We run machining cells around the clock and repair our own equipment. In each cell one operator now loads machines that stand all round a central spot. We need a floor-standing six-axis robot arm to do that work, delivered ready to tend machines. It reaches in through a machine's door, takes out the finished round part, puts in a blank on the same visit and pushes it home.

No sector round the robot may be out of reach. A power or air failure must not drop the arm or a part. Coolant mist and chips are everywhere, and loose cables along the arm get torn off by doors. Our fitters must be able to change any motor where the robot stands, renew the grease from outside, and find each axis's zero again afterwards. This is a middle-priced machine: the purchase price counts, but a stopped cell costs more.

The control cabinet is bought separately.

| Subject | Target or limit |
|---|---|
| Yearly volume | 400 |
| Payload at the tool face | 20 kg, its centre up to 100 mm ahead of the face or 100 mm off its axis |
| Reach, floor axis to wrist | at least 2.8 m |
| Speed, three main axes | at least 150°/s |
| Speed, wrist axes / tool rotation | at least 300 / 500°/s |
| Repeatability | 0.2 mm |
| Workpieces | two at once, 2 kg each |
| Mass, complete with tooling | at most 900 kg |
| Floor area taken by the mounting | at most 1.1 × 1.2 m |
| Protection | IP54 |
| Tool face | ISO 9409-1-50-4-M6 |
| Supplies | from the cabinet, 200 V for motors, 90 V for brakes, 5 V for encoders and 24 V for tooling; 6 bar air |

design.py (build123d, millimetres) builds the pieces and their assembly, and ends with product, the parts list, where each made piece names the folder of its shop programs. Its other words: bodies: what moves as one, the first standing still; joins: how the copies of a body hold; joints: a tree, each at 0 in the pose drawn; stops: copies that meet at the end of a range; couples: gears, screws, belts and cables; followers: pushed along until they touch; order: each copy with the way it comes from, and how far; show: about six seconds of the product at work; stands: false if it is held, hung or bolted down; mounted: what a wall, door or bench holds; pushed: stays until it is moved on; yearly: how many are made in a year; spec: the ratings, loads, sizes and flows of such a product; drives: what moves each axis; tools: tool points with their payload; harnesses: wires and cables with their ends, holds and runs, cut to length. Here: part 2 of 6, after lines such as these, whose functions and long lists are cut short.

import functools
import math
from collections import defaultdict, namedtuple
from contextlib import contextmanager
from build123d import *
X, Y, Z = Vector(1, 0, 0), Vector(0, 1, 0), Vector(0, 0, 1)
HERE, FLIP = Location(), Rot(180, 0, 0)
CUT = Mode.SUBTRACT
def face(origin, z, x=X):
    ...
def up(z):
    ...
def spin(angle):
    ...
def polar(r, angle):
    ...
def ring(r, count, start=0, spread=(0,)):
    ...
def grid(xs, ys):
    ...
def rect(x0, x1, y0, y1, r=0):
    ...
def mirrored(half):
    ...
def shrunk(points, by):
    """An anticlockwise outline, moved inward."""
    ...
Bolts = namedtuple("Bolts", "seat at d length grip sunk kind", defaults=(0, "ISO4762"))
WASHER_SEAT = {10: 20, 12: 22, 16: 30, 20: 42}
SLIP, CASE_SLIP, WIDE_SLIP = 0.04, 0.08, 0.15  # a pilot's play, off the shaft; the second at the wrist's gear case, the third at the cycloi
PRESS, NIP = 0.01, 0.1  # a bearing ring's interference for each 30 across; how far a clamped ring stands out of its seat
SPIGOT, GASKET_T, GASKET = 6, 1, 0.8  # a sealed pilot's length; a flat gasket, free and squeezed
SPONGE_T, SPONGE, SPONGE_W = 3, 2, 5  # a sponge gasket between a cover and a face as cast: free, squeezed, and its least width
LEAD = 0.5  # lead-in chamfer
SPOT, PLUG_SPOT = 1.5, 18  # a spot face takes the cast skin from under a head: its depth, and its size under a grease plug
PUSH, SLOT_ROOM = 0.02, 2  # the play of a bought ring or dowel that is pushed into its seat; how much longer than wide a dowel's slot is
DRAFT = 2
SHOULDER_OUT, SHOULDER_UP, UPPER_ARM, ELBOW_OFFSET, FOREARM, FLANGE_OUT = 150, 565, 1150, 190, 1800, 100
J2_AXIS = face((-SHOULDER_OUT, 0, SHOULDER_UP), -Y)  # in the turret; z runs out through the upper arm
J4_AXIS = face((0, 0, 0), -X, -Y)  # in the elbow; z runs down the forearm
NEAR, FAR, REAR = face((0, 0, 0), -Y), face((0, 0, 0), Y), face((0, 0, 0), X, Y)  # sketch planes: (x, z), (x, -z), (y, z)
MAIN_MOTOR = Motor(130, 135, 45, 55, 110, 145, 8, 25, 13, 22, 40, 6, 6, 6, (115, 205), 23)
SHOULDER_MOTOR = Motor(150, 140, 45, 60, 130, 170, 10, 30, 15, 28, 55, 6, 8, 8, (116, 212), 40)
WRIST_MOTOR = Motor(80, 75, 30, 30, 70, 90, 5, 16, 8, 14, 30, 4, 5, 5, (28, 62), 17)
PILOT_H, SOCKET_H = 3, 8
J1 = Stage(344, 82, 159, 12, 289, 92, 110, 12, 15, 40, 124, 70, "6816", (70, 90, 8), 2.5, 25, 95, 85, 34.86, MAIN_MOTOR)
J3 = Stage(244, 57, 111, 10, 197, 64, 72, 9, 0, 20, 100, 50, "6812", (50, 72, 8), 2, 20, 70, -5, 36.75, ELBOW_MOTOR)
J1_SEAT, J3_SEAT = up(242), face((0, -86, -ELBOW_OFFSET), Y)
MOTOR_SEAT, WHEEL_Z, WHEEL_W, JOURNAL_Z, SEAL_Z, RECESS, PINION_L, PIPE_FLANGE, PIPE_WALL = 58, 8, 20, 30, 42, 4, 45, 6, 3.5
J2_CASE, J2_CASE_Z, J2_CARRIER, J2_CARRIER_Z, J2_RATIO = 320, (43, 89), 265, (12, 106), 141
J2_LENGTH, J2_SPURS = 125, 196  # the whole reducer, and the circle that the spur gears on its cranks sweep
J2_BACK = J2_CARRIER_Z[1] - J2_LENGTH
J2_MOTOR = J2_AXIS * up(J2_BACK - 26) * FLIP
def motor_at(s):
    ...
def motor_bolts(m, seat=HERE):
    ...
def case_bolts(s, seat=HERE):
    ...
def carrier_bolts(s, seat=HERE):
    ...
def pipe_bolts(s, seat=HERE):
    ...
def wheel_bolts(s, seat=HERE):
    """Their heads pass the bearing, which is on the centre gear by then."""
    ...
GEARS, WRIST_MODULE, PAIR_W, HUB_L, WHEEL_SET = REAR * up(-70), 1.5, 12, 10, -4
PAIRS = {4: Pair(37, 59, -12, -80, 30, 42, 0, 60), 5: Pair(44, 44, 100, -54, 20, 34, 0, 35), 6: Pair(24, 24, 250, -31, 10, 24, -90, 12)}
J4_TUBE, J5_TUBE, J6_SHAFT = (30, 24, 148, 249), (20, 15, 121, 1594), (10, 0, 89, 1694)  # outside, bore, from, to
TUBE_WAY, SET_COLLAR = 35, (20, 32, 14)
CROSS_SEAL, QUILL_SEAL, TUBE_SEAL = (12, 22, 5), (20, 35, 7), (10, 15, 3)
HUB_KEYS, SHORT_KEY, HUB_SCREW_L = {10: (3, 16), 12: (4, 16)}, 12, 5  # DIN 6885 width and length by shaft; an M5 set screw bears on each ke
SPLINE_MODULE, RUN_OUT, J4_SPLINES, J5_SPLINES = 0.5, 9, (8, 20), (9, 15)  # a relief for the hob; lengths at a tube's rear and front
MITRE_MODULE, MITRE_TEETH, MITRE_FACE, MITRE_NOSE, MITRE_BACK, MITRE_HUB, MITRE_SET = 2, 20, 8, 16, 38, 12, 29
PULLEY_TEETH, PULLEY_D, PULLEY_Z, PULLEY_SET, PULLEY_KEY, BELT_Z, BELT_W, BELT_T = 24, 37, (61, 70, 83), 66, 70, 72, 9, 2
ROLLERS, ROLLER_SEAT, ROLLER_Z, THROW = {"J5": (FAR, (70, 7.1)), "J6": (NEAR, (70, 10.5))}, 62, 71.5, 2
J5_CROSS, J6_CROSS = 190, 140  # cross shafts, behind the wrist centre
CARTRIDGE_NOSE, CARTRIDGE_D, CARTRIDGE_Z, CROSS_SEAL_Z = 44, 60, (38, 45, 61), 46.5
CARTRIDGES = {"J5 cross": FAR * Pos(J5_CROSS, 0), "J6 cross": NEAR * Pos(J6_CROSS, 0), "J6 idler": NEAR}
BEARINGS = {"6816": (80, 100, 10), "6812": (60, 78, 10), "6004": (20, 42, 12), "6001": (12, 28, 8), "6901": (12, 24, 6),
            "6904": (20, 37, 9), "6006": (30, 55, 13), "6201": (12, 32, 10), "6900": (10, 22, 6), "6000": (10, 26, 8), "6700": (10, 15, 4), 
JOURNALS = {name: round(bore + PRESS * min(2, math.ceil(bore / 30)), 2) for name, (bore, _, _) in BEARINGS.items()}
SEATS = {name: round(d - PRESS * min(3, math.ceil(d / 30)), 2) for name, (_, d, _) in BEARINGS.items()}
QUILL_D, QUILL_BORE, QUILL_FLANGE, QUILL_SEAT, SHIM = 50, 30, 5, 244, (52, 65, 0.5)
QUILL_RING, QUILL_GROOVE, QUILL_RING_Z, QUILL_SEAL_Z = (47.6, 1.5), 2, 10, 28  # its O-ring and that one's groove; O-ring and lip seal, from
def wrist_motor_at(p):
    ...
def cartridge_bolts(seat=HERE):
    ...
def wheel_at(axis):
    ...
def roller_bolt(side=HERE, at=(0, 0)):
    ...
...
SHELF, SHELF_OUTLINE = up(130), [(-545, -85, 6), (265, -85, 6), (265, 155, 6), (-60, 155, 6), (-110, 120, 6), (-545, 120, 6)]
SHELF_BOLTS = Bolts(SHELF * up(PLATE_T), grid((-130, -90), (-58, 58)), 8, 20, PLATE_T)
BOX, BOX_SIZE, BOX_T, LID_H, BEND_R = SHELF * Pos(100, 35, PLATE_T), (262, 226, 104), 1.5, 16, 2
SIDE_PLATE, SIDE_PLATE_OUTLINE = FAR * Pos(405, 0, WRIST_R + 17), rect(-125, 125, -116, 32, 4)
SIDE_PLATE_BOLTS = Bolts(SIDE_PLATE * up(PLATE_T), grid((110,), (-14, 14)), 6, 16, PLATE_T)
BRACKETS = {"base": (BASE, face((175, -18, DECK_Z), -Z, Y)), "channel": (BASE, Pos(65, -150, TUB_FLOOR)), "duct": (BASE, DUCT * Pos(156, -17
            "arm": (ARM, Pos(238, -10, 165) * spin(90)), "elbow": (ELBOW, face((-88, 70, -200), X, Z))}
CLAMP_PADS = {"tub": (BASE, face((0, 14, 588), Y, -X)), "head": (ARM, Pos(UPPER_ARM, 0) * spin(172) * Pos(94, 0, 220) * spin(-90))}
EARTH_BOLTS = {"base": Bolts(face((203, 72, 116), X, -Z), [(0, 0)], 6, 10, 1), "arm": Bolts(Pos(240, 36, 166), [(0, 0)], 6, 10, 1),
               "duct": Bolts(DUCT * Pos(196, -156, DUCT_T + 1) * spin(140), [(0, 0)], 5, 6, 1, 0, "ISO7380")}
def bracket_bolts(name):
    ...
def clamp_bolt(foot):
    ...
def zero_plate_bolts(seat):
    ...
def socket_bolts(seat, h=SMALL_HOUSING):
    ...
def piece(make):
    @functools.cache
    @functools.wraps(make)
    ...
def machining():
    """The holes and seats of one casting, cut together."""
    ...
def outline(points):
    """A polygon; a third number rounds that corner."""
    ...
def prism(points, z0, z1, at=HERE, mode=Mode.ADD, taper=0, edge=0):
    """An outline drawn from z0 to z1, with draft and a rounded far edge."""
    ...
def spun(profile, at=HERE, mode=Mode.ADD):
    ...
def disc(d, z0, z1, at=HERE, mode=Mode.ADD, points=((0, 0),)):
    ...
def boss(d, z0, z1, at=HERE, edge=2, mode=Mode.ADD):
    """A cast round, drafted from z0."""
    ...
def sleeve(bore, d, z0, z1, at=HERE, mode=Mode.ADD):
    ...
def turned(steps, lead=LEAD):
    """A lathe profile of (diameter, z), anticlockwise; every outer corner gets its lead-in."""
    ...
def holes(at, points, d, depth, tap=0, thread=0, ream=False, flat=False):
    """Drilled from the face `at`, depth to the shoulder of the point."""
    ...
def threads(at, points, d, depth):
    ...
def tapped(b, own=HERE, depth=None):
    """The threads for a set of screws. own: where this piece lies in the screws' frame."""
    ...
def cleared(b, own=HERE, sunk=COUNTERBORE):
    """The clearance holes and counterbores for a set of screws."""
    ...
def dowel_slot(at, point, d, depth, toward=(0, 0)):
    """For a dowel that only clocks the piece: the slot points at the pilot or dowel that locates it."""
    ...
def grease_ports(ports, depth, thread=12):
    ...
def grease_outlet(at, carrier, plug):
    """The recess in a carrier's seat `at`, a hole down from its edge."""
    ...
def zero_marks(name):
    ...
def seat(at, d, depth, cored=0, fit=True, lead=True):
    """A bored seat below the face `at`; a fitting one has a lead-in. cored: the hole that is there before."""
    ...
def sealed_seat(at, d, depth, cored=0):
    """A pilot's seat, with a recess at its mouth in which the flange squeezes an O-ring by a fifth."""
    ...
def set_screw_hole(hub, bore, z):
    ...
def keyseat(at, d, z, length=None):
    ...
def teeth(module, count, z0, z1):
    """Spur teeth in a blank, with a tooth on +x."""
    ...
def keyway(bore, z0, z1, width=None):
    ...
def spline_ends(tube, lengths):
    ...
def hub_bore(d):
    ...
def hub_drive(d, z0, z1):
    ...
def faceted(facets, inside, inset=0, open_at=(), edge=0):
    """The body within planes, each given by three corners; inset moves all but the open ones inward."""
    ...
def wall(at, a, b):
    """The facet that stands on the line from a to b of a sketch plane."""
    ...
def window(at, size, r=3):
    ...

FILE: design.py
def flange_up(at, length, height, t, r):
    """A sheet's edge folded up: its outer face stands at x = 0, and it runs along y."""
    prism([(-r - t - 1, 0), (0, 0, r + t), (0, height), (-t, height), (-t, t, r), (-r - t - 1, t)], -length / 2, length / 2, at * NEAR)


def pan(size):
    (length, width, height), zone = size, BEND_R + BOX_T
    prism(rect(zone - length / 2, length / 2 - zone, zone - width / 2, width / 2 - zone), 0, BOX_T)
    for k, (out, along) in enumerate([(length, width), (width, length)] * 2):
        flange_up(spin(90 * k) * Pos(out / 2, 0), along - 2 * zone, height, BOX_T, BEND_R)


def eased(rows, count):
    """Rows at even steps, on curves through the given ones that never overshoot them."""
    rates = [[(v - u) / (b[0] - a[0]) for u, v in zip(a, b)] for a, b in zip(rows, rows[1:])]
    slopes = [rates[0], *([2 * p * q / (p + q) if p * q > 0 else 0 for p, q in zip(a, b)] for a, b in zip(rates, rates[1:])), rates[-1]]
    for i in range(count):
        x = rows[0][0] + (rows[-1][0] - rows[0][0]) * i / (count - 1)
        k = max(n for n in range(len(rows) - 1) if rows[n][0] <= x)
        h = rows[k + 1][0] - rows[k][0]
        t = (x - rows[k][0]) / h
        yield [(1 + 2 * t) * (1 - t) ** 2 * a + t * (1 - t) ** 2 * h * p + t * t * (3 - 2 * t) * b + t * t * (t - 1) * h * q for a, b, p, q in zip(rows[k], rows[k + 1], slopes[k], slopes[k + 1])]


# ================================================================ castings
# <piece>_casting(stock) is the piece as poured, with that much stock on the faces that are machined; <piece>_hollow is what its inner core leaves.
# The aluminium links and gear housings come from the foundry heat treated to T6, and screws that carry load bear on them through hard washers.
def base_hollow(stock=0):
    with BuildPart() as hollow:
        prism(rect(-205, 250, -192, 192, 25), -30, DECK_Z, edge=16)
        for angle in DECK_RIBS:
            prism([(144, DECK_Z + 2), (290, DECK_Z + 2), (290, 10), (265, 10)], -DECK_RIB_T / 2, DECK_RIB_T / 2, spin(angle) * NEAR, CUT)
        prism(rect(-100, 100, -288, 288, 20), -30, 92, edge=10)
        prism(rect(-82, 98, 150, 290, 20), -30, DECK_Z, edge=10)
        prism(rect(-80, 96, 215, 289, 20), -30, 128, edge=10)
        prism(rect(56, 98, -286, -212, 14), -30, 120, edge=10)
        prism(rect(198, 301, -206, 206, 12), -30, 130, edge=8)
        prism(rect(200, 300, -204, 204, 12), 100, 156, edge=8)
        for s in (1, -1):
            prism(rect(202, 298, s * 142, s * 202, 12), 100, 188, edge=8)
            prism(rect(245, 299, s * 228, s * 280, 10), -30, 70, edge=8)
        disc(262, 140, carrier_bolts(J1, J1_SEAT).seat.position.Z - stock, mode=CUT)
        disc(48, 160, 134, Pos(STOP_PIVOT[:2]), CUT)
        prism(rect(-20, 11, -12, 12, 4), 0, -20, EARTH_BOLTS["base"].seat * up(-1), CUT)  # this lug's screw faces the panel's window
        disc(J1.pipe - 10, 90, 170)
        prism(PANEL_WINDOW, -32, 15, PANEL)
        prism(SIDE_WINDOW, -32, 15, SIDE_COVER)
    return hollow.part


def base_casting(stock=0):
    with BuildPart() as base:
        prism(rect(BASE_FRONT, 240, -BASE_HALF, BASE_HALF, 38), -stock, FOOT_T, edge=4)
        prism(rect(-224, 200, -210, 210, 14), 0, 148, taper=DRAFT, edge=8)
        prism(rect(-152, 120, -306, 306, 12), 0, EYE_Z, taper=DRAFT, edge=4)
        prism([(-302, 100), (-302, 144, 10), (304, 144, 10), (304, 100)], -90, 114, REAR, edge=4)
        prism(CHUTE, CHUTE_END, BASE_HALF, NEAR, CUT)
        prism(rect(-74, 74, -138, -2, 6), 290, BASE_HALF + 1, FAR)
        prism([(-266, -stock), (266, -stock), (264, 183, 6), (240, HOOD_TOP, 6), (-240, HOOD_TOP, 6), (-264, 183, 6)], BASE_REAR, 186, REAR, edge=5)
        for s in (1, -1):
            prism(rect(122, 228, s * 222, s * 340, 22), FOOT_T, 230, mode=CUT)
            prism(rect(200, 292, s * (EYE_Y - EYE_ROOM), s * 340, 12), EYE_Z, 230, mode=CUT)
            prism(rect(229, BASE_REAR - 1, s * 225, s * 304, 6), -stock, EYE_Z, edge=3)
            prism(rect(262, 298, s * 290, s * BASE_HALF, 4), -stock, EYE_Z - 4)
            prism(rect(-28, 28, s * 160, s * 204, 5), 140, BASE_TOP, taper=10)
        for hood, corner in zip(HOOD_HOLES, CORNER_PADS):
            prism(HOOD_PAD, HOOD_TOP - 1, HOOD_PAD_TOP, Pos(*hood), taper=10)
            prism(CORNER_PAD, 138, CORNER_TOP, Pos(*corner), taper=DRAFT)
        boss(28, 140, CORNER_TOP + 2, Pos(*DECK_BOSS))
        prism(PANEL_OUTLINE, -10, -SPONGE, PANEL)
        spun([(0, 140), (200, 140), (174, BASE_TOP), (174, BASE_TOP + stock + 0.01), (0, BASE_TOP + stock + 0.01)])
        add(base_hollow(stock), mode=CUT)
        prism(rect(238, 290, -130, 130, 10), 210, 186, mode=CUT, edge=3)
    return base.part


STOP_POCKET = rect(176, STOP_PIVOT[0] + STOP_ARM + STOP_R + 2, *(s * (polar(STOP_ARM, STOP_SWING)[1] + STOP_R) for s in (-1, 1)), 12)


@piece
def make_base():
    with BuildPart() as base, machining():
        add(base_casting())
        seat(up(BASE_TOP + 0.01), J1.carrier, 6.01, J1.pipe - 10)
        sealed_seat(J1_SEAT * up(-J1.carrier_l - J1.deck) * FLIP, J1.pipe, J1.deck + 1, J1.pipe - 10)
        prism(STOP_POCKET, STOP_PIVOT[2], HOOD_TOP + 1, mode=CUT)
        threads(Pos(STOP_PIVOT), [(0, 0)], PIVOT_THREAD[0], PIVOT_THREAD[1] + 4)
        grease_outlet(J1_SEAT * up(-J1.carrier_l), J1.carrier, J1_OUTLET)
        threads(up(HOOD_PAD_TOP), HOOD_HOLES, 6, 10)
        threads(up(CORNER_TOP), CORNER_HOLES, 6, 12)
        threads(up(CORNER_TOP + 2), [DECK_BOSS], 8, 14)
        threads(BASE_PLUG, [(0, 0)], 10, 20)
        zero_marks("base")
        holes(up(FOOT_T), BASE_DOWELS, 6, FOOT_T + 5)
        cleared(BASE_BOLTS, sunk=WASHER_SEAT)
        cleared(carrier_bolts(J1, J1_SEAT))
        for b in (EYES, PANEL_BOLTS, SIDE_BOLTS, pipe_bolts(J1, J1_SEAT), bracket_bolts("base"), EARTH_BOLTS["base"], FRAME_EARTH, zero_plate_bolts(ZERO_PLATES["base"])):
            tapped(b)
        threads(NEAR * up(BASE_HALF), FORK_HOLES, 12, 20)
        threads(FAR * up(BASE_HALF), [(x, -z) for x, z in FORK_HOLES], 12, 20)
    return base.part


def tub(inset, front, back=0):
    """The turret's motor tub, its rim `front` along the rim's normal and its back wall moved by `back`."""
    sides = [wall(NEAR, a, b) for a, b in zip(TUB, [*TUB[1:], TUB[0]])]
    rim = [(RIM * Pos(x, y, front + inset)).position for x, y in ((0, 0), (1, 0), (0, 1))]
    return faceted([*sides, rim, wall(HERE, (0, TUB_BACK + back), (1, TUB_BACK + back)), wall(HERE, (150, TUB_BACK), (246, 45))], (0, 20, 450), inset)


def turret_hollow(stock=0):
    with BuildPart() as room:
        add([tub(TUB_WALL, -16), tub(RIM_W, 5)])
        prism(rect(-300, 300, -100, 300), 200, TUB_FLOOR, mode=CUT)
        spun([(0, J2_BACK - 24), (J2_SPURS / 2 + 14, J2_BACK - 24, 10), (J2_SPURS / 2 + 18, -8, 6), (RING_R - 4, -8, 3), (RING_R - 4, 50), (0, 50)], J2_AXIS, CUT)
        prism(rect(-10, 40, -12, 12, 4), -50, 0, CLAMP_PADS["tub"][1], CUT)
        for x in (50, 81, 112):  # ribs carry the rear buffer's load from the back wall into the roof
            prism([(-50, 522), (-30, 522), (12, 575), (12, 690), (-50, 690)], x - 6, x + 6, REAR, CUT)
        for x in TUB_RIBS:
            prism(TUB_RIB, x - TUB_RIB_T / 2, x + TUB_RIB_T / 2, REAR, CUT)
        prism(rect(-78, 78, -78, 78, 14), -6, stock, J2_MOTOR, CUT)
        prism(rect(-64, 64, -64, 64, 20), -6, stock, J1_SEAT * motor_at(J1), CUT)
    return room.part


def channel_hollow():
    with BuildPart() as hollow:
        prism(rect(CHANNEL_X[0] + 16, CHANNEL_X[1] - 18, TUB_FLOOR, CHANNEL_TOP - 12, 5), -TUB_BACK - TUB_WALL, CHANNEL_END - 24, NEAR)
        disc(DUCT_WINDOW_D + 8, -30, 15, DUCT * DUCT_WINDOW)
        prism(CHANNEL_WINDOW, -30, 15, CHANNEL_LID)
    return hollow.part


def turret_casting(stock=0):
    x0, x1 = CHANNEL_X
    with BuildPart() as turret:
        disc(2 * 184, DOG_Z[1] - stock, DISC_Z[1])
        prism(DOG_PAD, DISC_Z[0] + 2, DOG_Z[1] - stock)
        spun([(0, DISC_Z[0]), (DISC_R, DISC_Z[0]), (DISC_R, DISC_Z[1], 4), (186, DISC_Z[1], 4), (183, 274, 6), (150, 274, 5), (146, 290), (0, 290)])
        prism(TUB_FOOT, DISC_Z[1] - 4, TUB_FLOOR - 10)
        boss(104, 250, 285, Pos(motor_at(J1).position.X, motor_at(J1).position.Y))
        add(tub(0, 0))
        spun([(0, -5), (RING_R, -5, 5), (RING_R, 47 + stock), (0, 47 + stock)], J2_AXIS)
        for side, p in zip((-1, 1), ring(140, 1, 90, (-24, 24))):
            prism([(side * x, *more) for x, *more in RING_PAD], 0, -8, J2_AXIS)
            boss(34, 0, -12, J2_AXIS * Pos(*p))
        boss(28, -8, SPOT, J2_INLET)
        prism(PEDESTAL, 250, CHANNEL_TOP - 3, edge=8)
        prism(rect(x0, x1, 284, CHANNEL_TOP, 3), 30, CHANNEL_END + stock, NEAR)
        prism([(-30, 250), (-170, 250), (-250, 288), (-30, 288)], x0 + 8, x1 - 8, REAR)
        prism([(-40, 372), (-262, 372), (-262, 380), (-112, 440, 80), (-100, 582, 6), (-40, 582)], x1 - 4, x1 + 8, REAR)
        prism([(-40, 587), (-112, 587, 4), (-112, 556, 6), (-40, 538)], 22, x1 + 2, REAR)  # the rear buffer's shelf ends in that rib
        prism([(20, -76), (20, -114), (56, -114)], 530, 590, mode=CUT)  # and clears the arm's hub
        add([turret_hollow(stock), channel_hollow()], mode=CUT)
        boss(J1_INLET_D, -76, stock, J1_INLET, 0)
        prism(HATCH_WINDOW, -20, 1, HATCH, CUT)
        prism([(-196, 282, 6), (-158, 282, 6), (-168, 362, 6), (-190, 362, 6)], 50, 200, NEAR, CUT)
        prism(rect(-140, 2, 296, 368, 12), 50, 200, NEAR, CUT)
        disc(2 * wheel_room(J1), -10, JOURNAL_Z + 1, J1_SEAT, CUT)
        disc(J1.pipe - 8, 0, 70, J1_SEAT, CUT)
        disc(J2_CARRIER + 7, J2_CARRIER_Z[0] - 3, 60, J2_AXIS, CUT)
        disc(J2_SPURS + 8, J2_BACK - 2, 30, J2_AXIS, CUT)
        disc(64, -30, 13, J2_MOTOR, CUT)
    return turret.part


def wheel_room(s):
    return s.module * (s.wheel + 2) / 2 + 5


def stage_seats(s, at, top, recess=RECESS):
    """What a hollow stage needs of the casting that carries its case and motor."""
    width = BEARINGS[s.bearing][2]
    seat(at * up(-recess) * FLIP, s.case, recess, 2 * wheel_room(s))
    seat(at * up(JOURNAL_Z + 1) * FLIP, BEARINGS[s.bearing][1] + PUSH, width - 1, s.pipe - 8)  # H7: this ring stands still against the tooth load
    seat(at * up(JOURNAL_Z + width) * FLIP, s.seal[1], SEAL_Z + s.seal[2] - JOURNAL_Z - width, s.pipe - 8)
    seat(at * up(SEAL_Z + s.seal[2]) * FLIP, s.pipe + 2, top + 1 - SEAL_Z - s.seal[2], s.pipe - 8, fit=False)
    seat(at * motor_at(s), s.motor.pilot, PILOT_H + 1)
    seat(at * motor_at(s) * up(-PILOT_H - 1), s.module * (s.pinion + 2) + 4.5, MOTOR_SEAT - PILOT_H - 6, fit=False)
    tapped(case_bolts(s, at))
    tapped(motor_bolts(s.motor, at * motor_at(s)))


J2_CASE_BOLTS = Bolts(J2_AXIS * up(J2_CASE_Z[1] - 13), ring(147, 16, 11.25), 12, 55, J2_CASE_Z[1] - 13 - J2_CASE_Z[0], 13)
DISC_HOLES = [polar(202, a) for a in (-135, -120, -105, -90, -35, -20)]
RING_HOLES = [*J2_CASE_BOLTS.at[2:6], *J2_CASE_BOLTS.at[7:9], polar(155, 160)]  # outside the tub the case screws' holes run through
# Drains, which also hold the castings for machining. A porous plug in each lets water out and keeps dust out
DRAIN_D, TUB_DRAINS = 6, [Pos(*p, TUB_FLOOR) for p in ring(202, 1, 90, (-45, -28, 26, 52))]
HEAD_DRAINS, ROOT_DRAINS = ([Pos(x, side * y, z) * FLIP for side in (1, -1)] for x, y, z in ((UPPER_ARM - 87, 79, HEAD_Z[0]), (195, 42, 124)))


@piece
def make_turret():
    with BuildPart() as turret, machining():
        add(turret_casting())
        stage_seats(J1, J1_SEAT, MOTOR_SEAT, J1_SEAT.position.Z - DOG_Z[1])
        seat(J2_AXIS * up(J2_CASE_Z[0] + RECESS), J2_CASE, RECESS, J2_CARRIER + 7)
        seat(J2_MOTOR, SHOULDER_MOTOR.pilot, PILOT_H + 1, 64)
        for b in (J2_CASE_BOLTS, motor_bolts(SHOULDER_MOTOR, J2_MOTOR), RIM_BOLTS, CHANNEL_LID_BOLTS, DUCT_PLATE_BOLTS, DOG_BOLTS, bracket_bolts("channel"), clamp_bolt(CLAMP_PADS["tub"][1])):
            tapped(b)
        tapped(HATCH_BOLTS, depth=TUB_WALL + 2)
        for at in BUFFERS:
            threads(at, [(0, 0)], J2_BUFFER[2], 14)
        holes(J2_INLET * up(SPOT), [(0, 0)], PLUG_SPOT, SPOT, flat=True)
        grease_ports([J1_INLET], 100)
        grease_ports([J2_INLET], 24)
        holes(DUCT, DUCT_DOWELS, 6, 7, ream=True)
        zero_marks("turret")
        threads(J2_AXIS * up(-12) * FLIP, ring(140, 1, -90, (-24, 24)), 10, 16)
        holes(up(DISC_Z[1]), DISC_HOLES, 6, 21)
        for at in TUB_DRAINS:
            holes(at, [(0, 0)], DRAIN_D, TUB_FLOOR - DISC_Z[0] + 4)
        holes(J2_AXIS * up(51), RING_HOLES, 8, 61)
        holes(HATCH, grid((-43, 43), (-36, -12, 12, 36)), 6, TUB_WALL + 3)  # they hold it for machining
    return turret.part


def shoulder_shell(inset):
    foot = [(RIM * Pos(*on_rim(*p))).position for p in ((172, 303), (-198, 303), (-262, 427), (-255, 661), (-28, 661), (222, 518), (224, 358))]
    top, front, low, chin, heel = (-37, 305, 640), (-222, 305, 640), (-224, 305, 482), (-185, 305, 368), (-37, 305, 368)
    cheek, tail, hip = (-252, 275, 635), (224, 204, 545), (85, 257, 330)
    facets = [foot[:3], (top, front, heel), (top, heel, tail), (foot[3], foot[4], top), (foot[4], foot[5], top), (foot[5], foot[6], tail),
              (foot[6], foot[0], hip), (foot[0], foot[1], heel), (foot[1], foot[2], chin), (foot[2], foot[3], cheek), (front, low, cheek)]
    return faceted(facets, (0, 220, 480), inset, (0,)).moved(RIM.inverse())


COVER_GATES = [(130, 35), (249, 200), (245, 370), (48, 407), (-212, 170)]  # inner lugs that keep the gates off the joint face


def shoulder_cover_casting():
    with BuildPart() as cover:
        prism(RIM_OUTLINE, 0, COVER_FLANGE, taper=DRAFT)
        add(shoulder_shell(0))
        add(shoulder_shell(COVER_WALL), mode=CUT)
        disc(26, 0, COVER_FLANGE, points=COVER_GATES)
    return cover.part


@piece
def make_shoulder_cover():
    with BuildPart() as cover, machining():
        add(shoulder_cover_casting())
        cleared(RIM_BOLTS, SHOULDER_COVER)
    return cover.part


def duct_shell(inset=0):
    with BuildPart() as shell:
        prism(shrunk(DUCT_OUTLINE, inset), 0, DUCT_STEP - inset, taper=DRAFT, edge=1 if inset else 3)
        prism(shrunk(DUCT_CROWN, inset), DUCT_STEP - inset - 1, DUCT_H - inset, taper=20, edge=1 if inset else 4)
    return shell.part


def duct_cover_casting():
    with BuildPart() as room:
        add(duct_shell(SPONGE_W))
        for p in DUCT_BOLTS.at:
            boss(22, DUCT_H, -1, Pos(*p), 0, CUT)
    with BuildPart() as cover:
        add(duct_shell())
        add(room.part, mode=CUT)
    return cover.part


def notches(b, own, d):
    """Screw notches, open to the cover's side."""
    holes(own.inverse() * b.seat * up(b.sunk), b.at, d, b.sunk, flat=True)
    cleared(b._replace(sunk=0), own)


@piece
def make_duct_cover():
    with BuildPart() as cover, machining():
        add(duct_cover_casting())
        notches(DUCT_BOLTS, DUCT_COVER, 11)
    return cover.part


def arm_beam(inset=0, rows=ARM_ROWS):
    sections, lean = [], math.tan(math.radians(DRAFT))
    for x, half, z0, z1 in eased(rows, 24):
        half, z0, z1, r = half - inset, z0 + inset, z1 - inset, ARM_EDGE - inset * 0.7
        side = [(half - lean * (ARM_PARTING - z0), z0, r), (half, ARM_PARTING), (half - lean * (z1 - ARM_PARTING), z1, r)]
        sections.append(outline([*side, *((-p[0], *p[1:]) for p in side[::-1])]).outer_wire().moved(REAR * up(x)))
    return Solid.make_loft(sections)

def upper_arm_skin(stock=0):
    with BuildPart() as pockets:
        spun([(BOSS_R + 6, POCKET_Z), (HUB_R - 17, POCKET_Z), (HUB_R - 15, 240), (BOSS_R + 4, 240)])
        prism(mirrored([(0, 37), (92, 44), (116, 81), (200, 81)]), POCKET_Z - 1, 241, mode=CUT, taper=1.5)
        for angle in (120, 240):
            prism(rect(0, 200, -8, 8), POCKET_Z - 1, 241, spin(angle), CUT, taper=1.5)
    with BuildPart() as arm:
        add(arm_beam())
        spun([(0, HUB_Z[0] + 3), (124, HUB_Z[0] + 3), (128, HUB_Z[0] - stock), (HUB_R - 2, HUB_Z[0] - stock), (HUB_R + 1, ARM_PARTING - 13), (HUB_R + 1, ARM_PARTING), (HUB_R, HUB_Z[1], 6), (0, HUB_Z[1])])
        boss(2 * BOSS_R + 6, ARM_PARTING, BOSS_TOP, edge=4)
        prism(mirrored([(20, 36), (92, 42, 20), (116, 79, 6), (282, 79, 8)]), ARM_PARTING, ARM_PAD, taper=1.5, edge=2)
        prism(mirrored([(-118, HEAD_R + 1, 8), (HEAD_R + 1, HEAD_R + 1, HEAD_R)]), ARM_PARTING, HEAD_Z[1] + stock, Pos(UPPER_ARM, 0), taper=1.5)
        boss(2 * HEAD_R, ARM_PARTING, HEAD_Z[0] - stock, Pos(UPPER_ARM, 0), 0)
        prism(LUG, ARM_PARTING, LUG_Z, taper=1.2)
        prism(LUG_RIB, ARM_PARTING, LUG_RIB_Z, taper=DRAFT, edge=3)
        prism(MARK_PAD, ARM_PARTING, HUB_Z[0] + 1, spin(MARK_ANGLE), taper=1.2)
        for front, width in zip(J3_LUG_ANGLES, (20, -30)):  # a lug for each end; the second stands out beside the arm
            prism([(*polar(J3_STOP_R + r, a), 4) for r, a in ((-22, front), (22, front), (22, front + width), (-22, front + width))], ARM_PARTING, J3_LUG_Z, Pos(UPPER_ARM, 0), taper=1.2)
        add(pockets.part, mode=CUT)
    return arm.part


def upper_arm_room():
    """The cable way from the shoulder's axis to the elbow's"""
    floor, roof = LOOP_ROOM_Z
    with BuildPart() as room:
        prism(LOOP_ROOM, roof, floor, edge=5)
        prism([(40, floor - 8), (180, floor - 8), (180, floor + 8), (120, floor + 8)], -60, 60, NEAR, CUT)
        add(arm_beam(ARM_WALL, [(150, 76, 122, 258), (215, 78, 136, 260), (295, 86, 149, 262), *ARM_ROWS[4:6], (1070, 98, 147, 262)]))
        prism(rect(1026, 1100, -120, 120), 100, 300, mode=CUT)
        prism(rect(1000, 1080, -50, 50, 8), 178, 250)
        prism(CAP_WINDOW, 173, HEAD_Z[1] + 10, Pos(UPPER_ARM, 0))
        prism(mirrored([(138, 58), (104, 104, 8), (150, 103, 20), (215, 82, 8)]), 147, 194)
        disc(ARM_EYE, roof, BOSS_TOP + 10)
        prism(ARM_WINDOW, -22, 10, ARM_COVER)
        prism(rect(218, 258, -50, 50, 6), 120, BRACKETS["arm"][1].position.Z, mode=CUT)
        prism(rect(-10, 42, -8, 40, 4), -60, 0, CLAMP_PADS["head"][1], CUT)
    return room.part


def upper_arm_casting():
    with BuildPart() as arm:
        add(upper_arm_skin())
        add(upper_arm_room(), mode=CUT)
    return arm.part


ARM_PLUGS = [Pos(*polar(138, a), HUB_Z[1]) for a in (120, 240)]  # they close the threads by which the arm is slung


@piece
def make_upper_arm():
    with BuildPart() as arm, machining():
        add(upper_arm_casting())
        seat(up(HUB_Z[0]) * FLIP, J2_CARRIER, J2_CARRIER_Z[1] - HUB_Z[0])
        seat(Pos(UPPER_ARM, 0, HEAD_Z[0]) * FLIP, J3.carrier, 5)
        seat(Pos(UPPER_ARM, 0, 173), 168, 3, fit=False)
        sealed_seat(J3_IN_ARM * up(-J3.carrier_l - J3.deck) * FLIP, J3.pipe, J3.deck + 1)
        grease_outlet(up(J2_CARRIER_Z[1]) * FLIP, J2_CARRIER, J2_OUTLET)
        grease_outlet(J3_IN_ARM * up(-J3.carrier_l), J3.carrier, J3_OUTLET)
        seat(up(BOSS_TOP), *V_RING_SEAT, ARM_EYE, fit=False)
        seat(LOOP_POST * up(SPOT), LOOP_POST_D + 2, SPOT, fit=False)
        seat(LOOP_POST, LOOP_POST_FOOT[0], LOOP_POST_FOOT[1] + 1)
        for b in (HUB_BOLTS, HUB_BIG_BOLTS, carrier_bolts(J3, J3_IN_ARM)):
            cleared(b, sunk=WASHER_SEAT)
        dowel_slot(up(J2_CARRIER_Z[1]) * FLIP, (HUB_DOWEL_AT[0], -HUB_DOWEL_AT[1]), HUB_DOWEL[0], HUB_DOWEL[1] / 2 + 2)
        zero_marks("upper arm")
        for b in (ARM_COVER_BOLTS, CAP_BOLTS, pipe_bolts(J3, J3_IN_ARM), bracket_bolts("arm"), clamp_bolt(CLAMP_PADS["head"][1]), EARTH_BOLTS["arm"], zero_plate_bolts(ZERO_PLATES["upper arm"])):
            tapped(b)
        for at in ARM_PLUGS:
            threads(at, [(0, 0)], 10, 16)
        for at in (*HEAD_DRAINS, *ROOT_DRAINS):
            holes(at, [(0, 0)], DRAIN_D, 32)
    return arm.part


J3_PAD = rect(-57, 57, -57, 57, 25)  # the motor's seat


def elbow_hollow():
    with BuildPart() as hollow:
        disc(2 * wheel_room(J3), -10, JOURNAL_Z + 1, J3_SEAT)
        disc(J3.pipe - 8, 0, 70, J3_SEAT)
    return hollow.part


def elbow_housing_casting(stock=0):
    with BuildPart() as housing:
        prism(ELBOW_PLATE, ELBOW_PLATE_X[1], ELBOW_PLATE_X[0], REAR, edge=4)
        prism(rect(-20, 143, -260, -122, 14), -60, -88, REAR, CUT, edge=4)
        prism(NOSE, NOSE_END + stock, 74, J4_AXIS, edge=10)
        prism(rect(-80, ELBOW_FOLD[0] + SPONGE, -110, 122), ELBOW_WALL, ELBOW_WALL + 8, NEAR)
        prism([(ELBOW_FOLD[0] - 14, -ELBOW_WALL - 2), (ELBOW_FOLD[0], -ELBOW_WALL - 2), (ELBOW_FOLD[1] + SPONGE, -WEB_Y), (ELBOW_FOLD[1] - 12, -WEB_Y)], -130, ELBOW_STEP)
        prism([tuple((at * Pos(r, 0)).position)[::2] for at, side in zip(J3_BUFFERS, (1, -1)) for r in (-20 * side, 17 * side)], 80, J3_STOP_Y + 14, NEAR, edge=2)
        prism([(-80, 121), (-52, 121, 10), (40, 8, 15), (40, -150), (-80, -150)], ELBOW_WALL + 2, 82, NEAR, edge=5)
        spun([(0, -RECESS - stock), (127, -RECESS - stock), (127, 30, 4), (99, 30), (97, MOTOR_SEAT - 2, 4), (0, MOTOR_SEAT - 2)], J3_SEAT)
        prism(J3_PAD, 30 - MOTOR_SEAT, stock, J3_SEAT * motor_at(J3))
        prism([(-76, -278), *WEB_EDGE, (-76, -119)], WEB_Y, WEB_Y + 8, NEAR)
        x, y, leg = ELBOW_PLATE_X[1], -WEB_Y, ELBOW_FILLET_R + 2
        prism([(x - 20, -ELBOW_WALL - 5), (x - 20, y + leg), (x, y + leg), (x, y, ELBOW_FILLET_R), (x + leg, y), (x + leg, -ELBOW_WALL - 5)], *ELBOW_FILLET_Z)
        for p in PAIRS.values():
            prism(rect(-40, 40, -40, 40, 16), -6, stock, wrist_motor_at(p))
        for y in (-58, 58):
            prism(rect(-144, -76, y - 14, y + 14, 8), 100, SHELF.position.Z)
        spun([(0, 85), (GEAR_ROOM / 2, 85, 4), (GEAR_ROOM / 2, 160), (0, 160)], J4_AXIS, CUT)
        add(elbow_hollow(), mode=CUT)
        disc(J3.case + 14, -40, -RECESS - stock, J3_SEAT, CUT)
        window(USER_SOCKET * up(-19), SMALL_HOUSING.cut)
    return housing.part


ELBOW_AIR = face((ELBOW_PLATE_X[0], 20, -235), -X, Y)
ELBOW_DRAINS = [ELBOW_AIR * Pos(*p) for p in ((-25, 12), (112, 31), (-25, -100), (112, -240))]
ELBOW_GREASE = (face((-118, -113, 0), -Y), face((-118, 0, -113), -Z))
J3_INLET = J3_SEAT * spin(31) * face((127, 0, 16), X, Y)


@piece
def make_elbow_housing():
    with BuildPart() as housing, machining():
        add(elbow_housing_casting())
        stage_seats(J3, J3_SEAT, MOTOR_SEAT)
        sealed_seat(J4_AXIS * up(NOSE_END), NOSE_PILOT, NOSE_SPIGOT + 1, GEAR_ROOM)
        for p in PAIRS.values():
            seat(wrist_motor_at(p), WRIST_MOTOR.pilot, 17)
            tapped(motor_bolts(WRIST_MOTOR, wrist_motor_at(p)))
        tapped(J4_HOUSING_BOLTS, J4_AXIS.inverse())
        for b in (*ELBOW_COVER_BOLTS, SHELF_BOLTS, bracket_bolts("elbow"), socket_bolts(USER_SOCKET)._replace(length=12)):
            tapped(b)
        holes(ELBOW_AIR, [(0, 0)], AIR_D + 0.5, 14)
        for at in ELBOW_DRAINS:
            holes(at, [(0, 0)], DRAIN_D, 31)
        holes(J3_SEAT * up(30), ring(113, 1, 85, (-24, -12, 12, 24)), 6, 40)  # they hold it for machining
        grease_ports([J3_INLET], 53)
        grease_ports(ELBOW_GREASE, 17)
        for at in J3_BUFFERS:
            threads(at, [(0, 0)], J3_BUFFER[2], 12)
        zero_marks("elbow")
    return housing.part


def elbow_shell(inset):
    brow, jaw, peak = (-70, 94.5, 122), (-70, 167, -20), (0, 220, 20)
    shared = [wall(HERE, (-70, 0), (-70, 1)), wall(HERE, (0, 2 - ELBOW_WALL), (1, 2 - ELBOW_WALL)), wall(HERE, (0, 220), (1, 220)), wall(HERE, (165, 0), (165, 1)),
              wall(HERE, jaw[:2], peak[:2]), wall(NEAR, (165, -214), (105, -278)), wall(NEAR, (0, -278), (1, -278)), wall(REAR, (220, -240), (167, -278)),
              ((165, 220, -165), (98, 220, -240), (165, 158, -214))]
    hood = [wall(NEAR, (0, 122), (1, 122)), wall(REAR, brow[1:], peak[1:]), (brow, jaw, peak), wall(NEAR, (105, 122), (165, 25)), wall(HERE, (ELBOW_FOLD[0], -ELBOW_WALL), (165, 40))]
    return [faceted([*shared, *more], (50, 100, -150), inset, (0, 1)) for more in (hood, [wall(NEAR, (0, -119), (1, -119)), wall(NEAR, (134, -119), (165, -150))])]


def elbow_cover_casting():
    with BuildPart() as cover:
        add(elbow_shell(0))
        add(elbow_shell(COVER_WALL), mode=CUT)
        prism([(90, 122), (162, -20), (162, -278), (162 + COVER_FLANGE, -278), (162 + COVER_FLANGE, -18.8), (95.6, 122)], -94, -68, REAR)
        prism([(82, 121), (155, -21.7), (155, -277), (164, -277), (164, -19.5), (92, 121)], ELBOW_PLATE_X[1] + SPONGE, -65, REAR)
        prism(rect(-100, 200, -300, ELBOW_STEP + SPONGE), WEB_Y - SPONGE, 70, NEAR, CUT)
    return cover.part


@piece
def make_elbow_cover():
    with BuildPart() as cover, machining():
        add(elbow_cover_casting())
        for b in ELBOW_COVER_BOLTS:
            cleared(b)
    return cover.part


J4_INSIDE = [(156, J4_END - NIP), (156, J4_END - 1.6), (SEATS["7020"], J4_END - 1.6), (SEATS["7020"], J4_BEARING_Z), (136, J4_BEARING_Z), (136, J4_BEARING_Z - 4), (118, J4_BEARING_Z - 4), (118, J4_SEAT), (J4_UNIT, J4_SEAT), (J4_UNIT, J4_SEAT - 6),
             (166, J4_SEAT - 6), (166, GEAR_PLATE_Z[1]), (GEAR_PLATE_D, GEAR_PLATE_Z[1]), (GEAR_PLATE_D, 158), (206, 158), (206, NOSE_END - NOSE_SPIGOT)]
# The bores are cored small, so that the risers feed the heavy ring and the flange through thick walls
J4_HOLLOW = [(0, 118), (100, 118), (100, 146), (73, 175), (73, J4_SEAT - 9), (56, J4_SEAT - 9), (56, J4_BEARING_Z + 3), (64, J4_BEARING_Z + 3), (64, J4_END + 10), (0, J4_END + 10)]


def j4_housing_casting(stock=0):
    with BuildPart() as housing:
        prism(NOSE, NOSE_END - 1 - stock, NOSE_END + 20, taper=1.2, edge=3)
        disc(NOSE_PILOT + 10, NOSE_END - NOSE_SPIGOT - stock, NOSE_END)
        spun([(0, 160), (106, 160), (106, 168), (J4_R + 2.5, 192, 30), (J4_R, J4_END - NIP + stock), (0, J4_END - NIP + stock)])
        for angle in (0, 180, 270):
            prism(rect(-8, 8, -30, 0, 6), -4, 80, spin(angle) * face((111, 0, 170), (-0.28, 0, 1), -Y))
        for at in J4_GREASE:
            boss(22, -10, 0, at, 1)
        spun(J4_HOLLOW, mode=CUT)
    return housing.part


@piece
def make_j4_housing():
    with BuildPart() as lathe:
        turned([(NOSE_PILOT - CASE_SLIP, NOSE_END - NOSE_SPIGOT), (NOSE_PILOT - CASE_SLIP, NOSE_END), (290, NOSE_END), (290, J4_END - NIP), *J4_INSIDE])
    with BuildPart() as housing, machining():
        add(j4_housing_casting())
        add(lathe.part, mode=Mode.INTERSECT)
        cleared(J4_HOUSING_BOLTS, sunk=WASHER_SEAT)
        grease_ports(J4_GREASE, 21)
        zero_marks("J4 housing")
        for b in (J4_UNIT_BOLTS, GEAR_PLATE_BOLTS, RETAINER_BOLTS):
            tapped(b)
    return housing.part


def forearm_casting(stock=0):
    (z0, z1), root, tip = FOREARM_Z, ROOT_BOLTS.seat.position.Z, TIP_BOLTS.seat.position.Z
    with BuildPart() as arm:
        spun([(0, z0), (ROOT_R - 1, z0), (ROOT_R - 1, root + 14, 60), (FOREARM_R, 475, 200), (FOREARM_R, tip - 22, 40), (TIP_R - 1, tip - 2), (TIP_R - 1, z1), (0, z1)])
        disc(2 * (ROOT_R + stock), z0 - stock, z0 + BAND_L)
        disc(2 * (TIP_R + stock), z1 - BAND_L, z1 + stock)
        for angle in range(45, 360, 90):
            prism([(57, root), (90, root), (90, 480), (57, 480)], -17, 17, spin(angle) * NEAR, CUT)
            prism([(44, tip), (44, tip - 60, 60), (56, tip - 105), (80, tip - 105), (80, tip)], -30, 30, spin(angle) * NEAR, CUT)
        prism(rect(-28, 28, -630, -478, 8), 40, PAD_TOP, FAR, taper=DRAFT)
        for z in POST_Z[1:]:
            boss(28, 40, PAD_TOP, FAR * Pos(0, -z))
        boss(20, -10, 0, SUPPORT_BOLTS[0].seat, 1)
        land = [(FOREARM_BORE, SUPPORT_Z - 14), (SUPPORT_CORE / 2, SUPPORT_Z + 4), (SUPPORT_CORE / 2, SUPPORT_Z + SUPPORT_L + 5), (FOREARM_BORE, SUPPORT_Z + SUPPORT_L + 15)]  # for the middle support
        spun([(0, z0 - 10), (FOREARM_BORE, z0 - 10), *land, (FOREARM_BORE, tip - 125), (34, tip - 70), (30, z1 + 10), (0, z1 + 10)], mode=CUT)
    return arm.part


ROOT_PILOT, TIP_PILOT = 100, 66


@piece
def make_forearm():
    with BuildPart() as arm, machining():
        add(forearm_casting())
        sealed_seat(up(FOREARM_Z[0]) * FLIP, ROOT_PILOT, SPIGOT + 1, 2 * FOREARM_BORE)
        sealed_seat(up(FOREARM_Z[1]), TIP_PILOT, SPIGOT + 1, 58)
        seat(up(SUPPORT_Z - 8) * FLIP, SUPPORT_D, SUPPORT_L + 8, SUPPORT_CORE, lead=False)  # bored in one set-up with the root's pilot; the cast cone leads in
        for r, end in ((ROOT_R, up(FOREARM_Z[0]) * FLIP), (TIP_R, up(FOREARM_Z[1]))):
            spun([(r - LEAD - 1, 1), (r + 1, -LEAD - 1), (r + 1, 1)], end, CUT)
        zero_marks("forearm")
        for b in (ROOT_BOLTS, TIP_BOLTS, *SUPPORT_BOLTS):
            cleared(b)
        tapped(TRAY_BOLTS)
        tapped(SADDLE_BOLTS)
    return arm.part


WRIST_END = FOREARM - COLLAR_END
FORE_IN_WRIST = Pos(FOREARM, 0) * J4_AXIS
ROLLER_SPOT = FAR * Pos(*ROLLERS["J5"][1]) * Pos(THROW, 0, ROLLER_SEAT + 2)
QUILL_Z = J5_CROSS + MITRE_BACK, WRIST_END - SPIGOT - SHIM[2] - QUILL_FLANGE  # its nose and its flange
TILT_KEEPERS = keeper_bolts(NEAR * up(CARTRIDGE_Z[2]), "6812", (-28, 28))._replace(length=8, grip=NIP)
PLATE_KEEPERS = keeper_bolts(up(PLATE_BEARING_Z) * FLIP, "6006")


def wrist_hollow():  # for the shafts and mitre gears
    with BuildPart() as hollow:
        spun([(0, 220), (22, 220), (22, QUILL_SEAT - 3), (41, QUILL_SEAT + 16), (41, WRIST_END - 40), (27, WRIST_END - 24), (27, WRIST_END + 25), (0, WRIST_END + 25)], REAR)
        prism(rect(-37, 37, -41, 41, 10), FORK_ROOT + 13, 224, REAR)
        disc(CARTRIDGE_NOSE - 8, 0, CHEEK_NEAR[1] + 18, CARTRIDGES["J6 cross"])
    return hollow.part


def wrist_housing_casting(stock=0):
    with BuildPart() as housing:
        disc(2 * WRIST_R, 270, WRIST_END + stock, REAR)
        prism(rect(-54, 60, -51, 51, 10), FORK_ROOT, 286, REAR, edge=6)
        loft([outline(rect(-10, y, -z, z, r)).moved(REAR * up(x)) for x, y, z, r in ((165, 83, 60, 8), (235, 80, 55, 14), (300, 58, 46, 26), (370, 36, 30, 22))])
        prism(GEAR_COVER_OUTLINE, CHEEK_FAR[0], CHEEK_FAR[1] + stock, FAR)
        prism(BELT_COVER_OUTLINE, CHEEK_NEAR[0], CHEEK_NEAR[1] + stock, NEAR)
        prism(rect(98, 122, -24, 24, 6), -25, 0, SIDE_PLATE)
        add(wrist_hollow(), mode=CUT)
        prism(rect(0, J5_CROSS - 15, -44, 44, 14), 100, ROLLER_SEAT + 2, FAR, CUT, edge=3)
        disc(64, -100, 100, FAR, CUT)
        disc(J5_FLANGE - 6, J5_SEAT + 5, 100, FAR, CUT)
    return housing.part


@piece
def make_wrist_housing():
    j5, j6, flange = CARTRIDGES["J5 cross"], CARTRIDGES["J6 cross"], CARTRIDGE_Z[1]
    with BuildPart() as housing, machining():
        add(wrist_housing_casting())
        sealed_seat(REAR * up(WRIST_END), TIP_PILOT, WRIST_END - QUILL_Z[1] + SHIM[2], 54)
        seat(REAR * up(FORK_ROOT) * FLIP, SEATS["6900"], 10)
        seat(REAR * up(FORK_ROOT + 10) * FLIP, 19, 4, fit=False)
        seat(REAR * up(QUILL_SEAT + 1), QUILL_D, 22, 44, lead=False)  # the cast cone leads in
        seat(GEAR_FACE, J5_FLANGE + 2, CHEEK_FAR[1] - J5_SEAT, 64, fit=False)
        sealed_seat(FAR * up(J5_SEAT), J5_UNIT, J5_SEAT - CHEEK_FAR[0] + 1, 64)
        seat(BELT_FACE, SEATS["6812"], 11, 64)
        holes(BELT_FACE, TILT_KEEPERS.at, 16, CHEEK_NEAR[1] - CARTRIDGE_Z[2] + NIP, flat=True)
        tapped(TILT_KEEPERS, depth=8.2)
        seat(BELT_FACE * up(-11), TILT_SEAL[1], TILT_SEAL[2] + 1, 64)
        seat(ROLLER_SPOT, 22, 2, fit=False)
        for at, top in ((j5, CHEEK_FAR[1]), (j6, CHEEK_NEAR[1])):
            seat(at * up(top), CARTRIDGE_D + 3, top - flange, fit=False)
            seat(at * up(flange), CARTRIDGE_NOSE, 10)
            tapped(cartridge_bolts(at))
        for b in (GEAR_COVER_BOLTS, BELT_COVER_BOLTS, J5_UNIT_BOLTS, SIDE_PLATE_BOLTS):
            tapped(b)
        for roller in ROLLERS.values():
            tapped(roller_bolt(*roller), depth=11)
        tapped(COLLAR_BOLTS, FORE_IN_WRIST.inverse())
        grease_ports(WRIST_GREASE, 17, 16)
        zero_marks("wrist")
    return housing.part


def belt_cover_casting(stock=0):
    with BuildPart() as cover:
        prism(BELT_COVER_OUTLINE, -stock, 2)
        prism(BELT_COVER_OUTLINE, 2, 20, taper=DRAFT, edge=2)
        prism(mirrored([(-44, 44, 43), (256, 44, 10)]), 10, BELT_COVER_H, taper=DRAFT, edge=5)
        prism(mirrored([(-38, 31, 30), (248, 31, 8)]), -stock - 1, BELT_COVER_H - 5, mode=CUT, taper=DRAFT, edge=3)
        prism(rect(230, 276, -28, 28, 6), -stock - 1, 14, mode=CUT, taper=DRAFT, edge=3)
    return cover.part


@piece
def make_belt_cover():
    with BuildPart() as cover, machining():
        add(belt_cover_casting())
        notches(BELT_COVER_BOLTS, BELT_COVER, 15)
    return cover.part


def tilt_hollow():
    with BuildPart() as hollow:
        prism([(-25, -34, 6), (25, -34, 6), (31, 58, 6), (17, 80, 6), (-31, 80, 10)], 10 - TILT_Y[1], 34, NEAR)
        disc(38, 0, 60, NEAR)
        disc(40, -70, 0)
    return hollow.part


def tilt_housing_casting(stock=0):
    with BuildPart() as housing:
        prism([(-39, -TILT_END - stock), (39, -TILT_END - stock), (39, 62, 10), (22, 88, 8), (-30, 88, 8), (-39, 72, 10)], -TILT_Y[1] + 2, -TILT_Y[0] - 2, NEAR)
        fillet([e for f in housing.faces().filter_by(Axis.Y) for e in f.edges() if e.center().Z > -TILT_END + 1], 4)
        disc(68, -TILT_Y[1] - stock, -TILT_Y[0] + stock, NEAR)
        disc(J6_UNIT - 1, -TILT_END - stock, -TILT_END + 15)
        add(tilt_hollow(), mode=CUT)
    return housing.part


@piece
def make_tilt_housing():
    with BuildPart() as housing, machining():
        add(tilt_housing_casting())
        seat(NEAR * up(-TILT_Y[0]), CARTRIDGE_NOSE, 12, 38)
        seat(NEAR * up(10 - TILT_Y[1]), 42, 3, fit=False)
        seat(FAR * up(TILT_Y[1]), 18, 8)
        sealed_seat(FLIP * up(TILT_END), J6_PILOT, SPIGOT + 1, 40)
        seat(FLIP * up(TILT_END - SPIGOT - 1), 45, 13, 40, fit=False)
        holes(J5_DOWEL, [(0, 0)], 6, 12, ream=True)
        cleared(J5_OUTPUT_BOLTS._replace(seat=FAR * up(TILT_Y[1]) * spin(180)))
        tapped(cartridge_bolts(NEAR))
        tapped(J6_UNIT_BOLTS)
        grease_ports(TILT_GREASE, 15)
        zero_marks("tilt")
    return housing.part


# ================================================================ turned pieces and gears
# The spur gears are case hardened to 60 HRC and then ground on their seats. The most loaded flank, the J3 pinion's, carries 790 MPa at peak torque,
# with 1.3 for speed and 1.2 for alignment, of the 1500 that the case bears.
# The shop has no flank grinder: the flanks are smoothed by tumbling, and the backlash allows for the quench
def cable_pipe(s):
    foot = -s.carrier_l - s.deck
    with BuildPart() as pipe:
        turned([(s.pipe + 28, foot - PIPE_FLANGE), (s.pipe + 28, foot), (s.pipe - SLIP, foot), (s.pipe - SLIP, MOTOR_SEAT - 2), (s.pipe - 2 * PIPE_WALL, MOTOR_SEAT - 2), (s.pipe - 2 * PIPE_WALL, foot - PIPE_FLANGE)], 1)
        cleared(pipe_bolts(s))
    return pipe.part


@piece
def make_j1_cable_pipe():
    return cable_pipe(J1)


@piece
def make_j3_cable_pipe():
    return cable_pipe(J3)


def cable_guard(hole, length):  # pressed into a mouth in which the harness twists
    tight = hole + 0.08
    with BuildPart() as guard:
        turned([(tight, -length), (tight, 0), (hole + 6, 0), (hole + 6, 4), (hole + 2, 4), (hole - 2, 3), (hole - 4, 0.5), (hole - 4, -length)])
    return guard.part


@piece
def make_j1_pipe_guard():
    return cable_guard(J1.pipe - 2 * PIPE_WALL, 14)


@piece
def make_j3_pipe_guard():
    return cable_guard(J3.pipe - 2 * PIPE_WALL, 14)


@piece
def make_duct_sleeve():
    return cable_guard(DUCT_EYE, 32)


@piece
def make_duct_guard():
    return cable_guard(DUCT_WINDOW_D, 32)


@piece
def make_loop_post():
    tight, foot = LOOP_POST_FOOT[0] + LOOP_POST_TIGHT, LOOP_POST_FOOT[1]
    with BuildPart() as post:
        turned([(0, -foot), (tight, -foot), (tight, 0), (LOOP_POST_D, 0), (LOOP_POST_D, LOOP_POST_L), (0, LOOP_POST_L)])
    return post.part

def centre_gear(s):
    tip, top, journal, width = s.module * (s.wheel + 2), WHEEL_Z + WHEEL_W, JOURNALS[s.bearing], BEARINGS[s.bearing][2]
    with BuildPart() as gear:
        turned([(tip, WHEEL_Z), (tip, top), (journal + 6, top), (journal + 6, JOURNAL_Z), (journal, JOURNAL_Z), (journal, JOURNAL_Z + width), (s.pipe + 3, JOURNAL_Z + width),
                (s.pipe + 3, WHEEL_Z + 2), (s.sleeve, WHEEL_Z + 2), (s.sleeve, WHEEL_Z)])
        cleared(wheel_bolts(s))
        teeth(s.module, s.wheel, WHEEL_Z, top)
    return gear.part


@piece
def make_j1_centre_gear():
    return centre_gear(J1)


@piece
def make_j3_centre_gear():
    return centre_gear(J3)


def pinion(m, module, count, front, width, recess=0):
    """A motor's input gear, keyed to the shaft and drawn against its collar; z = 0 is the motor's seat"""
    tip, hub = module * (count + 2), m.shaft + 14
    mouth = [(m.shaft, front + recess), (m.shaft + 7, front + recess), (m.shaft + 7, front)] if recess else [(m.shaft, front)]
    with BuildPart() as gear:
        turned([(tip, front), (tip, front + width), (hub, front + width), (hub, -m.collar), (m.shaft, -m.collar), *mouth])
        keyway(m.shaft, front, -m.collar, m.key)
        teeth(module, count, front, front + width)
    return gear.part


MAIN_FRONT, MAIN_RECESS = -MAIN_MOTOR.collar - PINION_L, 10


@piece
def make_j1_pinion():
    return pinion(J1.motor, J1.module, J1.pinion, MAIN_FRONT, WHEEL_W + 2, MAIN_RECESS)


@piece
def make_j3_pinion():
    return pinion(J3.motor, J3.module, J3.pinion, MAIN_FRONT, WHEEL_W + 2, MAIN_RECESS)


@piece
def make_j4_pinion():
    return pinion(WRIST_MOTOR, WRIST_MODULE, PAIRS[4].pinion, PAIRS[4].front, PAIR_W)


@piece
def make_j5_pinion():
    return pinion(WRIST_MOTOR, WRIST_MODULE, PAIRS[5].pinion, PAIRS[5].front, PAIR_W)


@piece
def make_j6_pinion():
    return pinion(WRIST_MOTOR, WRIST_MODULE, PAIRS[6].pinion, PAIRS[6].front, PAIR_W)


def wheel(p, bearing=None):
    tip, bore = WRIST_MODULE * (p.wheel + 2), hub_bore(p.bore)
    mouth = [(bore, PAIR_W)]
    if bearing:
        floor = PAIR_W - BEARINGS[bearing][2]
        mouth = [(SEATS[bearing], PAIR_W), (SEATS[bearing], floor), (bore, floor)]
    with BuildPart() as gear:
        turned([(p.hub, -HUB_L), (p.hub, 0), (tip, 0), (tip, PAIR_W), *mouth, (bore, -HUB_L)])
        hub_drive(p.bore, -HUB_L, PAIR_W)
        set_screw_hole(p.hub, bore, WHEEL_SET)
        teeth(WRIST_MODULE, p.wheel, 0, PAIR_W)
    return gear.part


@piece
def make_j4_wheel():
    return wheel(PAIRS[4], "6904")


@piece
def make_j5_wheel():
    return wheel(PAIRS[5], "6000")


@piece
def make_j6_wheel():
    return wheel(PAIRS[6])


def wheel_key(axis):
    return HUB_KEYS[PAIRS[axis].bore][1] / 2 - HUB_L


@piece
def make_j4_drive_tube():
    d, bore, z0, z1 = J4_TUBE
    with BuildPart() as tube:
        turned([(d, z0), (d, z1), (bore, z1), (bore, z0)])
        spline_ends(J4_TUBE, J4_SPLINES)
    return tube.part


def drive_tube(d, bore, z0, z1):
    with BuildPart() as tube:
        with BuildSketch(Plane.XY.offset(z0)):
            Circle(d / 2)
            if bore:
                Circle(bore / 2, mode=CUT)
        extrude(amount=z1 - z0)
        chamfer(tube.edges().filter_by(GeomType.CIRCLE).group_by(SortBy.RADIUS)[-1], 0.3)
    return tube.part


@piece
def make_j5_drive_tube():
    with BuildPart() as tube:
        add(drive_tube(*J5_TUBE))
        spline_ends(J5_TUBE, J5_SPLINES)
    return tube.part


TIP_SCREW = Bolts(up(J6_SHAFT[3]), [(0, 0)], 5, 10, 0, 0, "ISO7380")  # its washer hands the mitre gear's thrust to the bearing


@piece
def make_j6_drive_tube():  # solid, for its keyseats
    with BuildPart() as tube:
        add(drive_tube(*J6_SHAFT))
        keyseat(J4_AXIS.inverse() * wheel_at(6), J6_SHAFT[0], wheel_key(6))
        keyseat(FORE_IN_WRIST.inverse() * REAR, J6_SHAFT[0], J6_CROSS + MITRE_SET)
        tapped(TIP_SCREW)
    return tube.part


@piece
def make_quill():
    (nose, flange), d, bore, width = QUILL_Z, QUILL_D - SLIP, SEATS["6004"], BEARINGS["6004"][2]
    shoulder, groove = nose + QUILL_SEAL_Z + QUILL_SEAL[2], nose + QUILL_RING_Z
    with BuildPart() as quill:
        turned([(d, nose), (d, flange), (TIP_PILOT - SLIP, flange), (TIP_PILOT - SLIP, flange + QUILL_FLANGE), (QUILL_BORE, flange + QUILL_FLANGE), (QUILL_BORE, shoulder),
                (QUILL_SEAL[1], shoulder), (QUILL_SEAL[1], nose + width), (bore, nose + width), (bore, nose)], 0.8)
        sleeve(QUILL_RING[0], QUILL_D + 1, groove - QUILL_GROOVE / 2, groove + QUILL_GROOVE / 2, mode=CUT)
    return quill.part


@piece
def make_tube_spacer():  # from the inner tube's mitre gear to its bearing, with 0.3 of end float
    length, bore = J6_CROSS + MITRE_NOSE - FORK_ROOT - 10 - 0.3, J6_SHAFT[0] + 0.1
    with BuildPart() as spacer:
        turned([(13.5, 0), (13.5, length), (bore, length), (bore, 0)], 0.3)
    return spacer.part


@piece
def make_cross_shaft():
    d = JOURNALS["6001"]
    with BuildPart() as shaft:
        turned([(0, MITRE_NOSE), (d, MITRE_NOSE), (d, PULLEY_Z[2]), (0, PULLEY_Z[2])])
        for z in (MITRE_SET, PULLEY_KEY):
            keyseat(HERE, BEARINGS["6001"][0], z)
    return shaft.part


@piece
def make_belt_eccentric():  # swung about its screw until the belt is taut, then clamped
    d, width = JOURNALS["6201"], BEARINGS["6201"][2]
    with BuildPart() as post:
        turned([(0, ROLLER_SEAT), (d + 5, ROLLER_SEAT), (d + 5, ROLLER_Z), (d, ROLLER_Z), (d, ROLLER_Z + width), (0, ROLLER_Z + width)], 0.3)
        cleared(roller_bolt())
    return post.part


@piece
def make_gear_plate():  # bears the three nested tubes beside their wheels, and closes the grease bath
    (z0, z1), bore, floor, d = GEAR_PLATE_Z, SEATS["6006"], PLATE_BEARING_Z + BEARINGS["6006"][2], GEAR_PLATE_D - CASE_SLIP
    with BuildPart() as bearer:
        turned([(d, z0), (d, z1), (96, z1), (96, floor + 4), (49, floor + 4), (49, floor), (bore, floor), (bore, PLATE_BEARING_Z), (84, PLATE_BEARING_Z), (84, z0)])
        tapped(PLATE_KEEPERS)
        cleared(GEAR_PLATE_BOLTS)
    return bearer.part


@piece
def make_cartridge():  # carries a cross shaft on two bearings with a lip seal between; on the tilt housing its ground flange is the J5 journal and the tilt seal's track
    (z0, z1, z2), d, width, flange = CARTRIDGE_Z, SEATS["6001"], BEARINGS["6001"][2], JOURNALS["6812"]
    _, seal, seal_w = CROSS_SEAL
    with BuildPart() as cartridge:
        turned([(CARTRIDGE_NOSE - SLIP, z0), (CARTRIDGE_NOSE - SLIP, z1), (flange, z1), (flange, z2), (d, z2), (d, z2 - width), (seal - 3, z2 - width),
                (seal - 3, CROSS_SEAL_Z + seal_w), (seal, CROSS_SEAL_Z + seal_w), (seal, z0 + width), (d, z0 + width), (d, z0)])
        cleared(cartridge_bolts())
    return cartridge.part


@piece
def make_j4_retainer():
    top, pilot = J4_END + RETAINER_T, SEATS["7020"] - SLIP
    with BuildPart() as retainer:
        turned([(pilot, J4_BEARING_END), (pilot, J4_END), (2 * J4_R, J4_END), (2 * J4_R, top), (J4_SEAL[1], top), (J4_SEAL[1], J4_BEARING_END)])
        cleared(RETAINER_BOLTS)
    return retainer.part


HUB_BEARING_Z, COLLAR_BEARING_Z = (z + SPIGOT - BEARINGS["6004"][2] for z in (FOREARM_Z[0], COLLAR_END))
HUB_KEEPERS, SUPPORT_KEEPERS = keeper_bolts(up(FOREARM_Z[0] + SPIGOT), "6004"), keeper_bolts(up(SUPPORT_Z) * FLIP, "6004")


@piece
def make_j4_hub():
    z, journal, bore = FOREARM_Z[0], JOURNALS["7020"], SEATS["6004"]
    with BuildPart() as hub:
        turned([(J4_PILOT - SLIP, J4_BEARING_Z - SPIGOT), (J4_PILOT - SLIP, J4_BEARING_Z + NIP), (journal, J4_BEARING_Z + NIP), (journal, J4_BEARING_END), (J4_SEAL[0], J4_BEARING_END),
                (J4_SEAL[0], z - 14), (2 * ROOT_R, z - 14), (2 * ROOT_R, z), (ROOT_PILOT - SLIP, z), (ROOT_PILOT - SLIP, z + SPIGOT),
                (bore, z + SPIGOT), (bore, HUB_BEARING_Z), (TUBE_WAY, HUB_BEARING_Z), (TUBE_WAY, J4_BEARING_Z - SPIGOT)])
        cleared(J4_HUB_BOLTS)
        tapped(ROOT_BOLTS, depth=17)
        tapped(HUB_KEEPERS)
    return hub.part


@piece
def make_shaft_support():
    d, bore, width = SUPPORT_D - SLIP, SEATS["6004"], BEARINGS["6004"][2]
    with BuildPart() as support:
        turned([(d, 0), (d, SUPPORT_L), (TUBE_WAY, SUPPORT_L), (TUBE_WAY, width), (bore, width), (bore, 0)])
        for b in (*SUPPORT_BOLTS, SUPPORT_KEEPERS):
            tapped(b, up(SUPPORT_Z))
    return support.part


@piece
def make_collar():
    z, pilot, bore = FOREARM_Z[1], TIP_PILOT - SLIP, SEATS["6004"]
    with BuildPart() as collar:
        turned([(pilot, z - SPIGOT), (pilot, z), (2 * TIP_R - 4, z), (2 * TIP_R - 4, COLLAR_END), (pilot, COLLAR_END), (pilot, COLLAR_END + SPIGOT), (bore, COLLAR_END + SPIGOT),
                (bore, COLLAR_BEARING_Z), (TUBE_WAY, COLLAR_BEARING_Z), (TUBE_WAY, z - SPIGOT)])
        cleared(COLLAR_BOLTS)
        tapped(TIP_BOLTS, depth=20)
    return collar.part
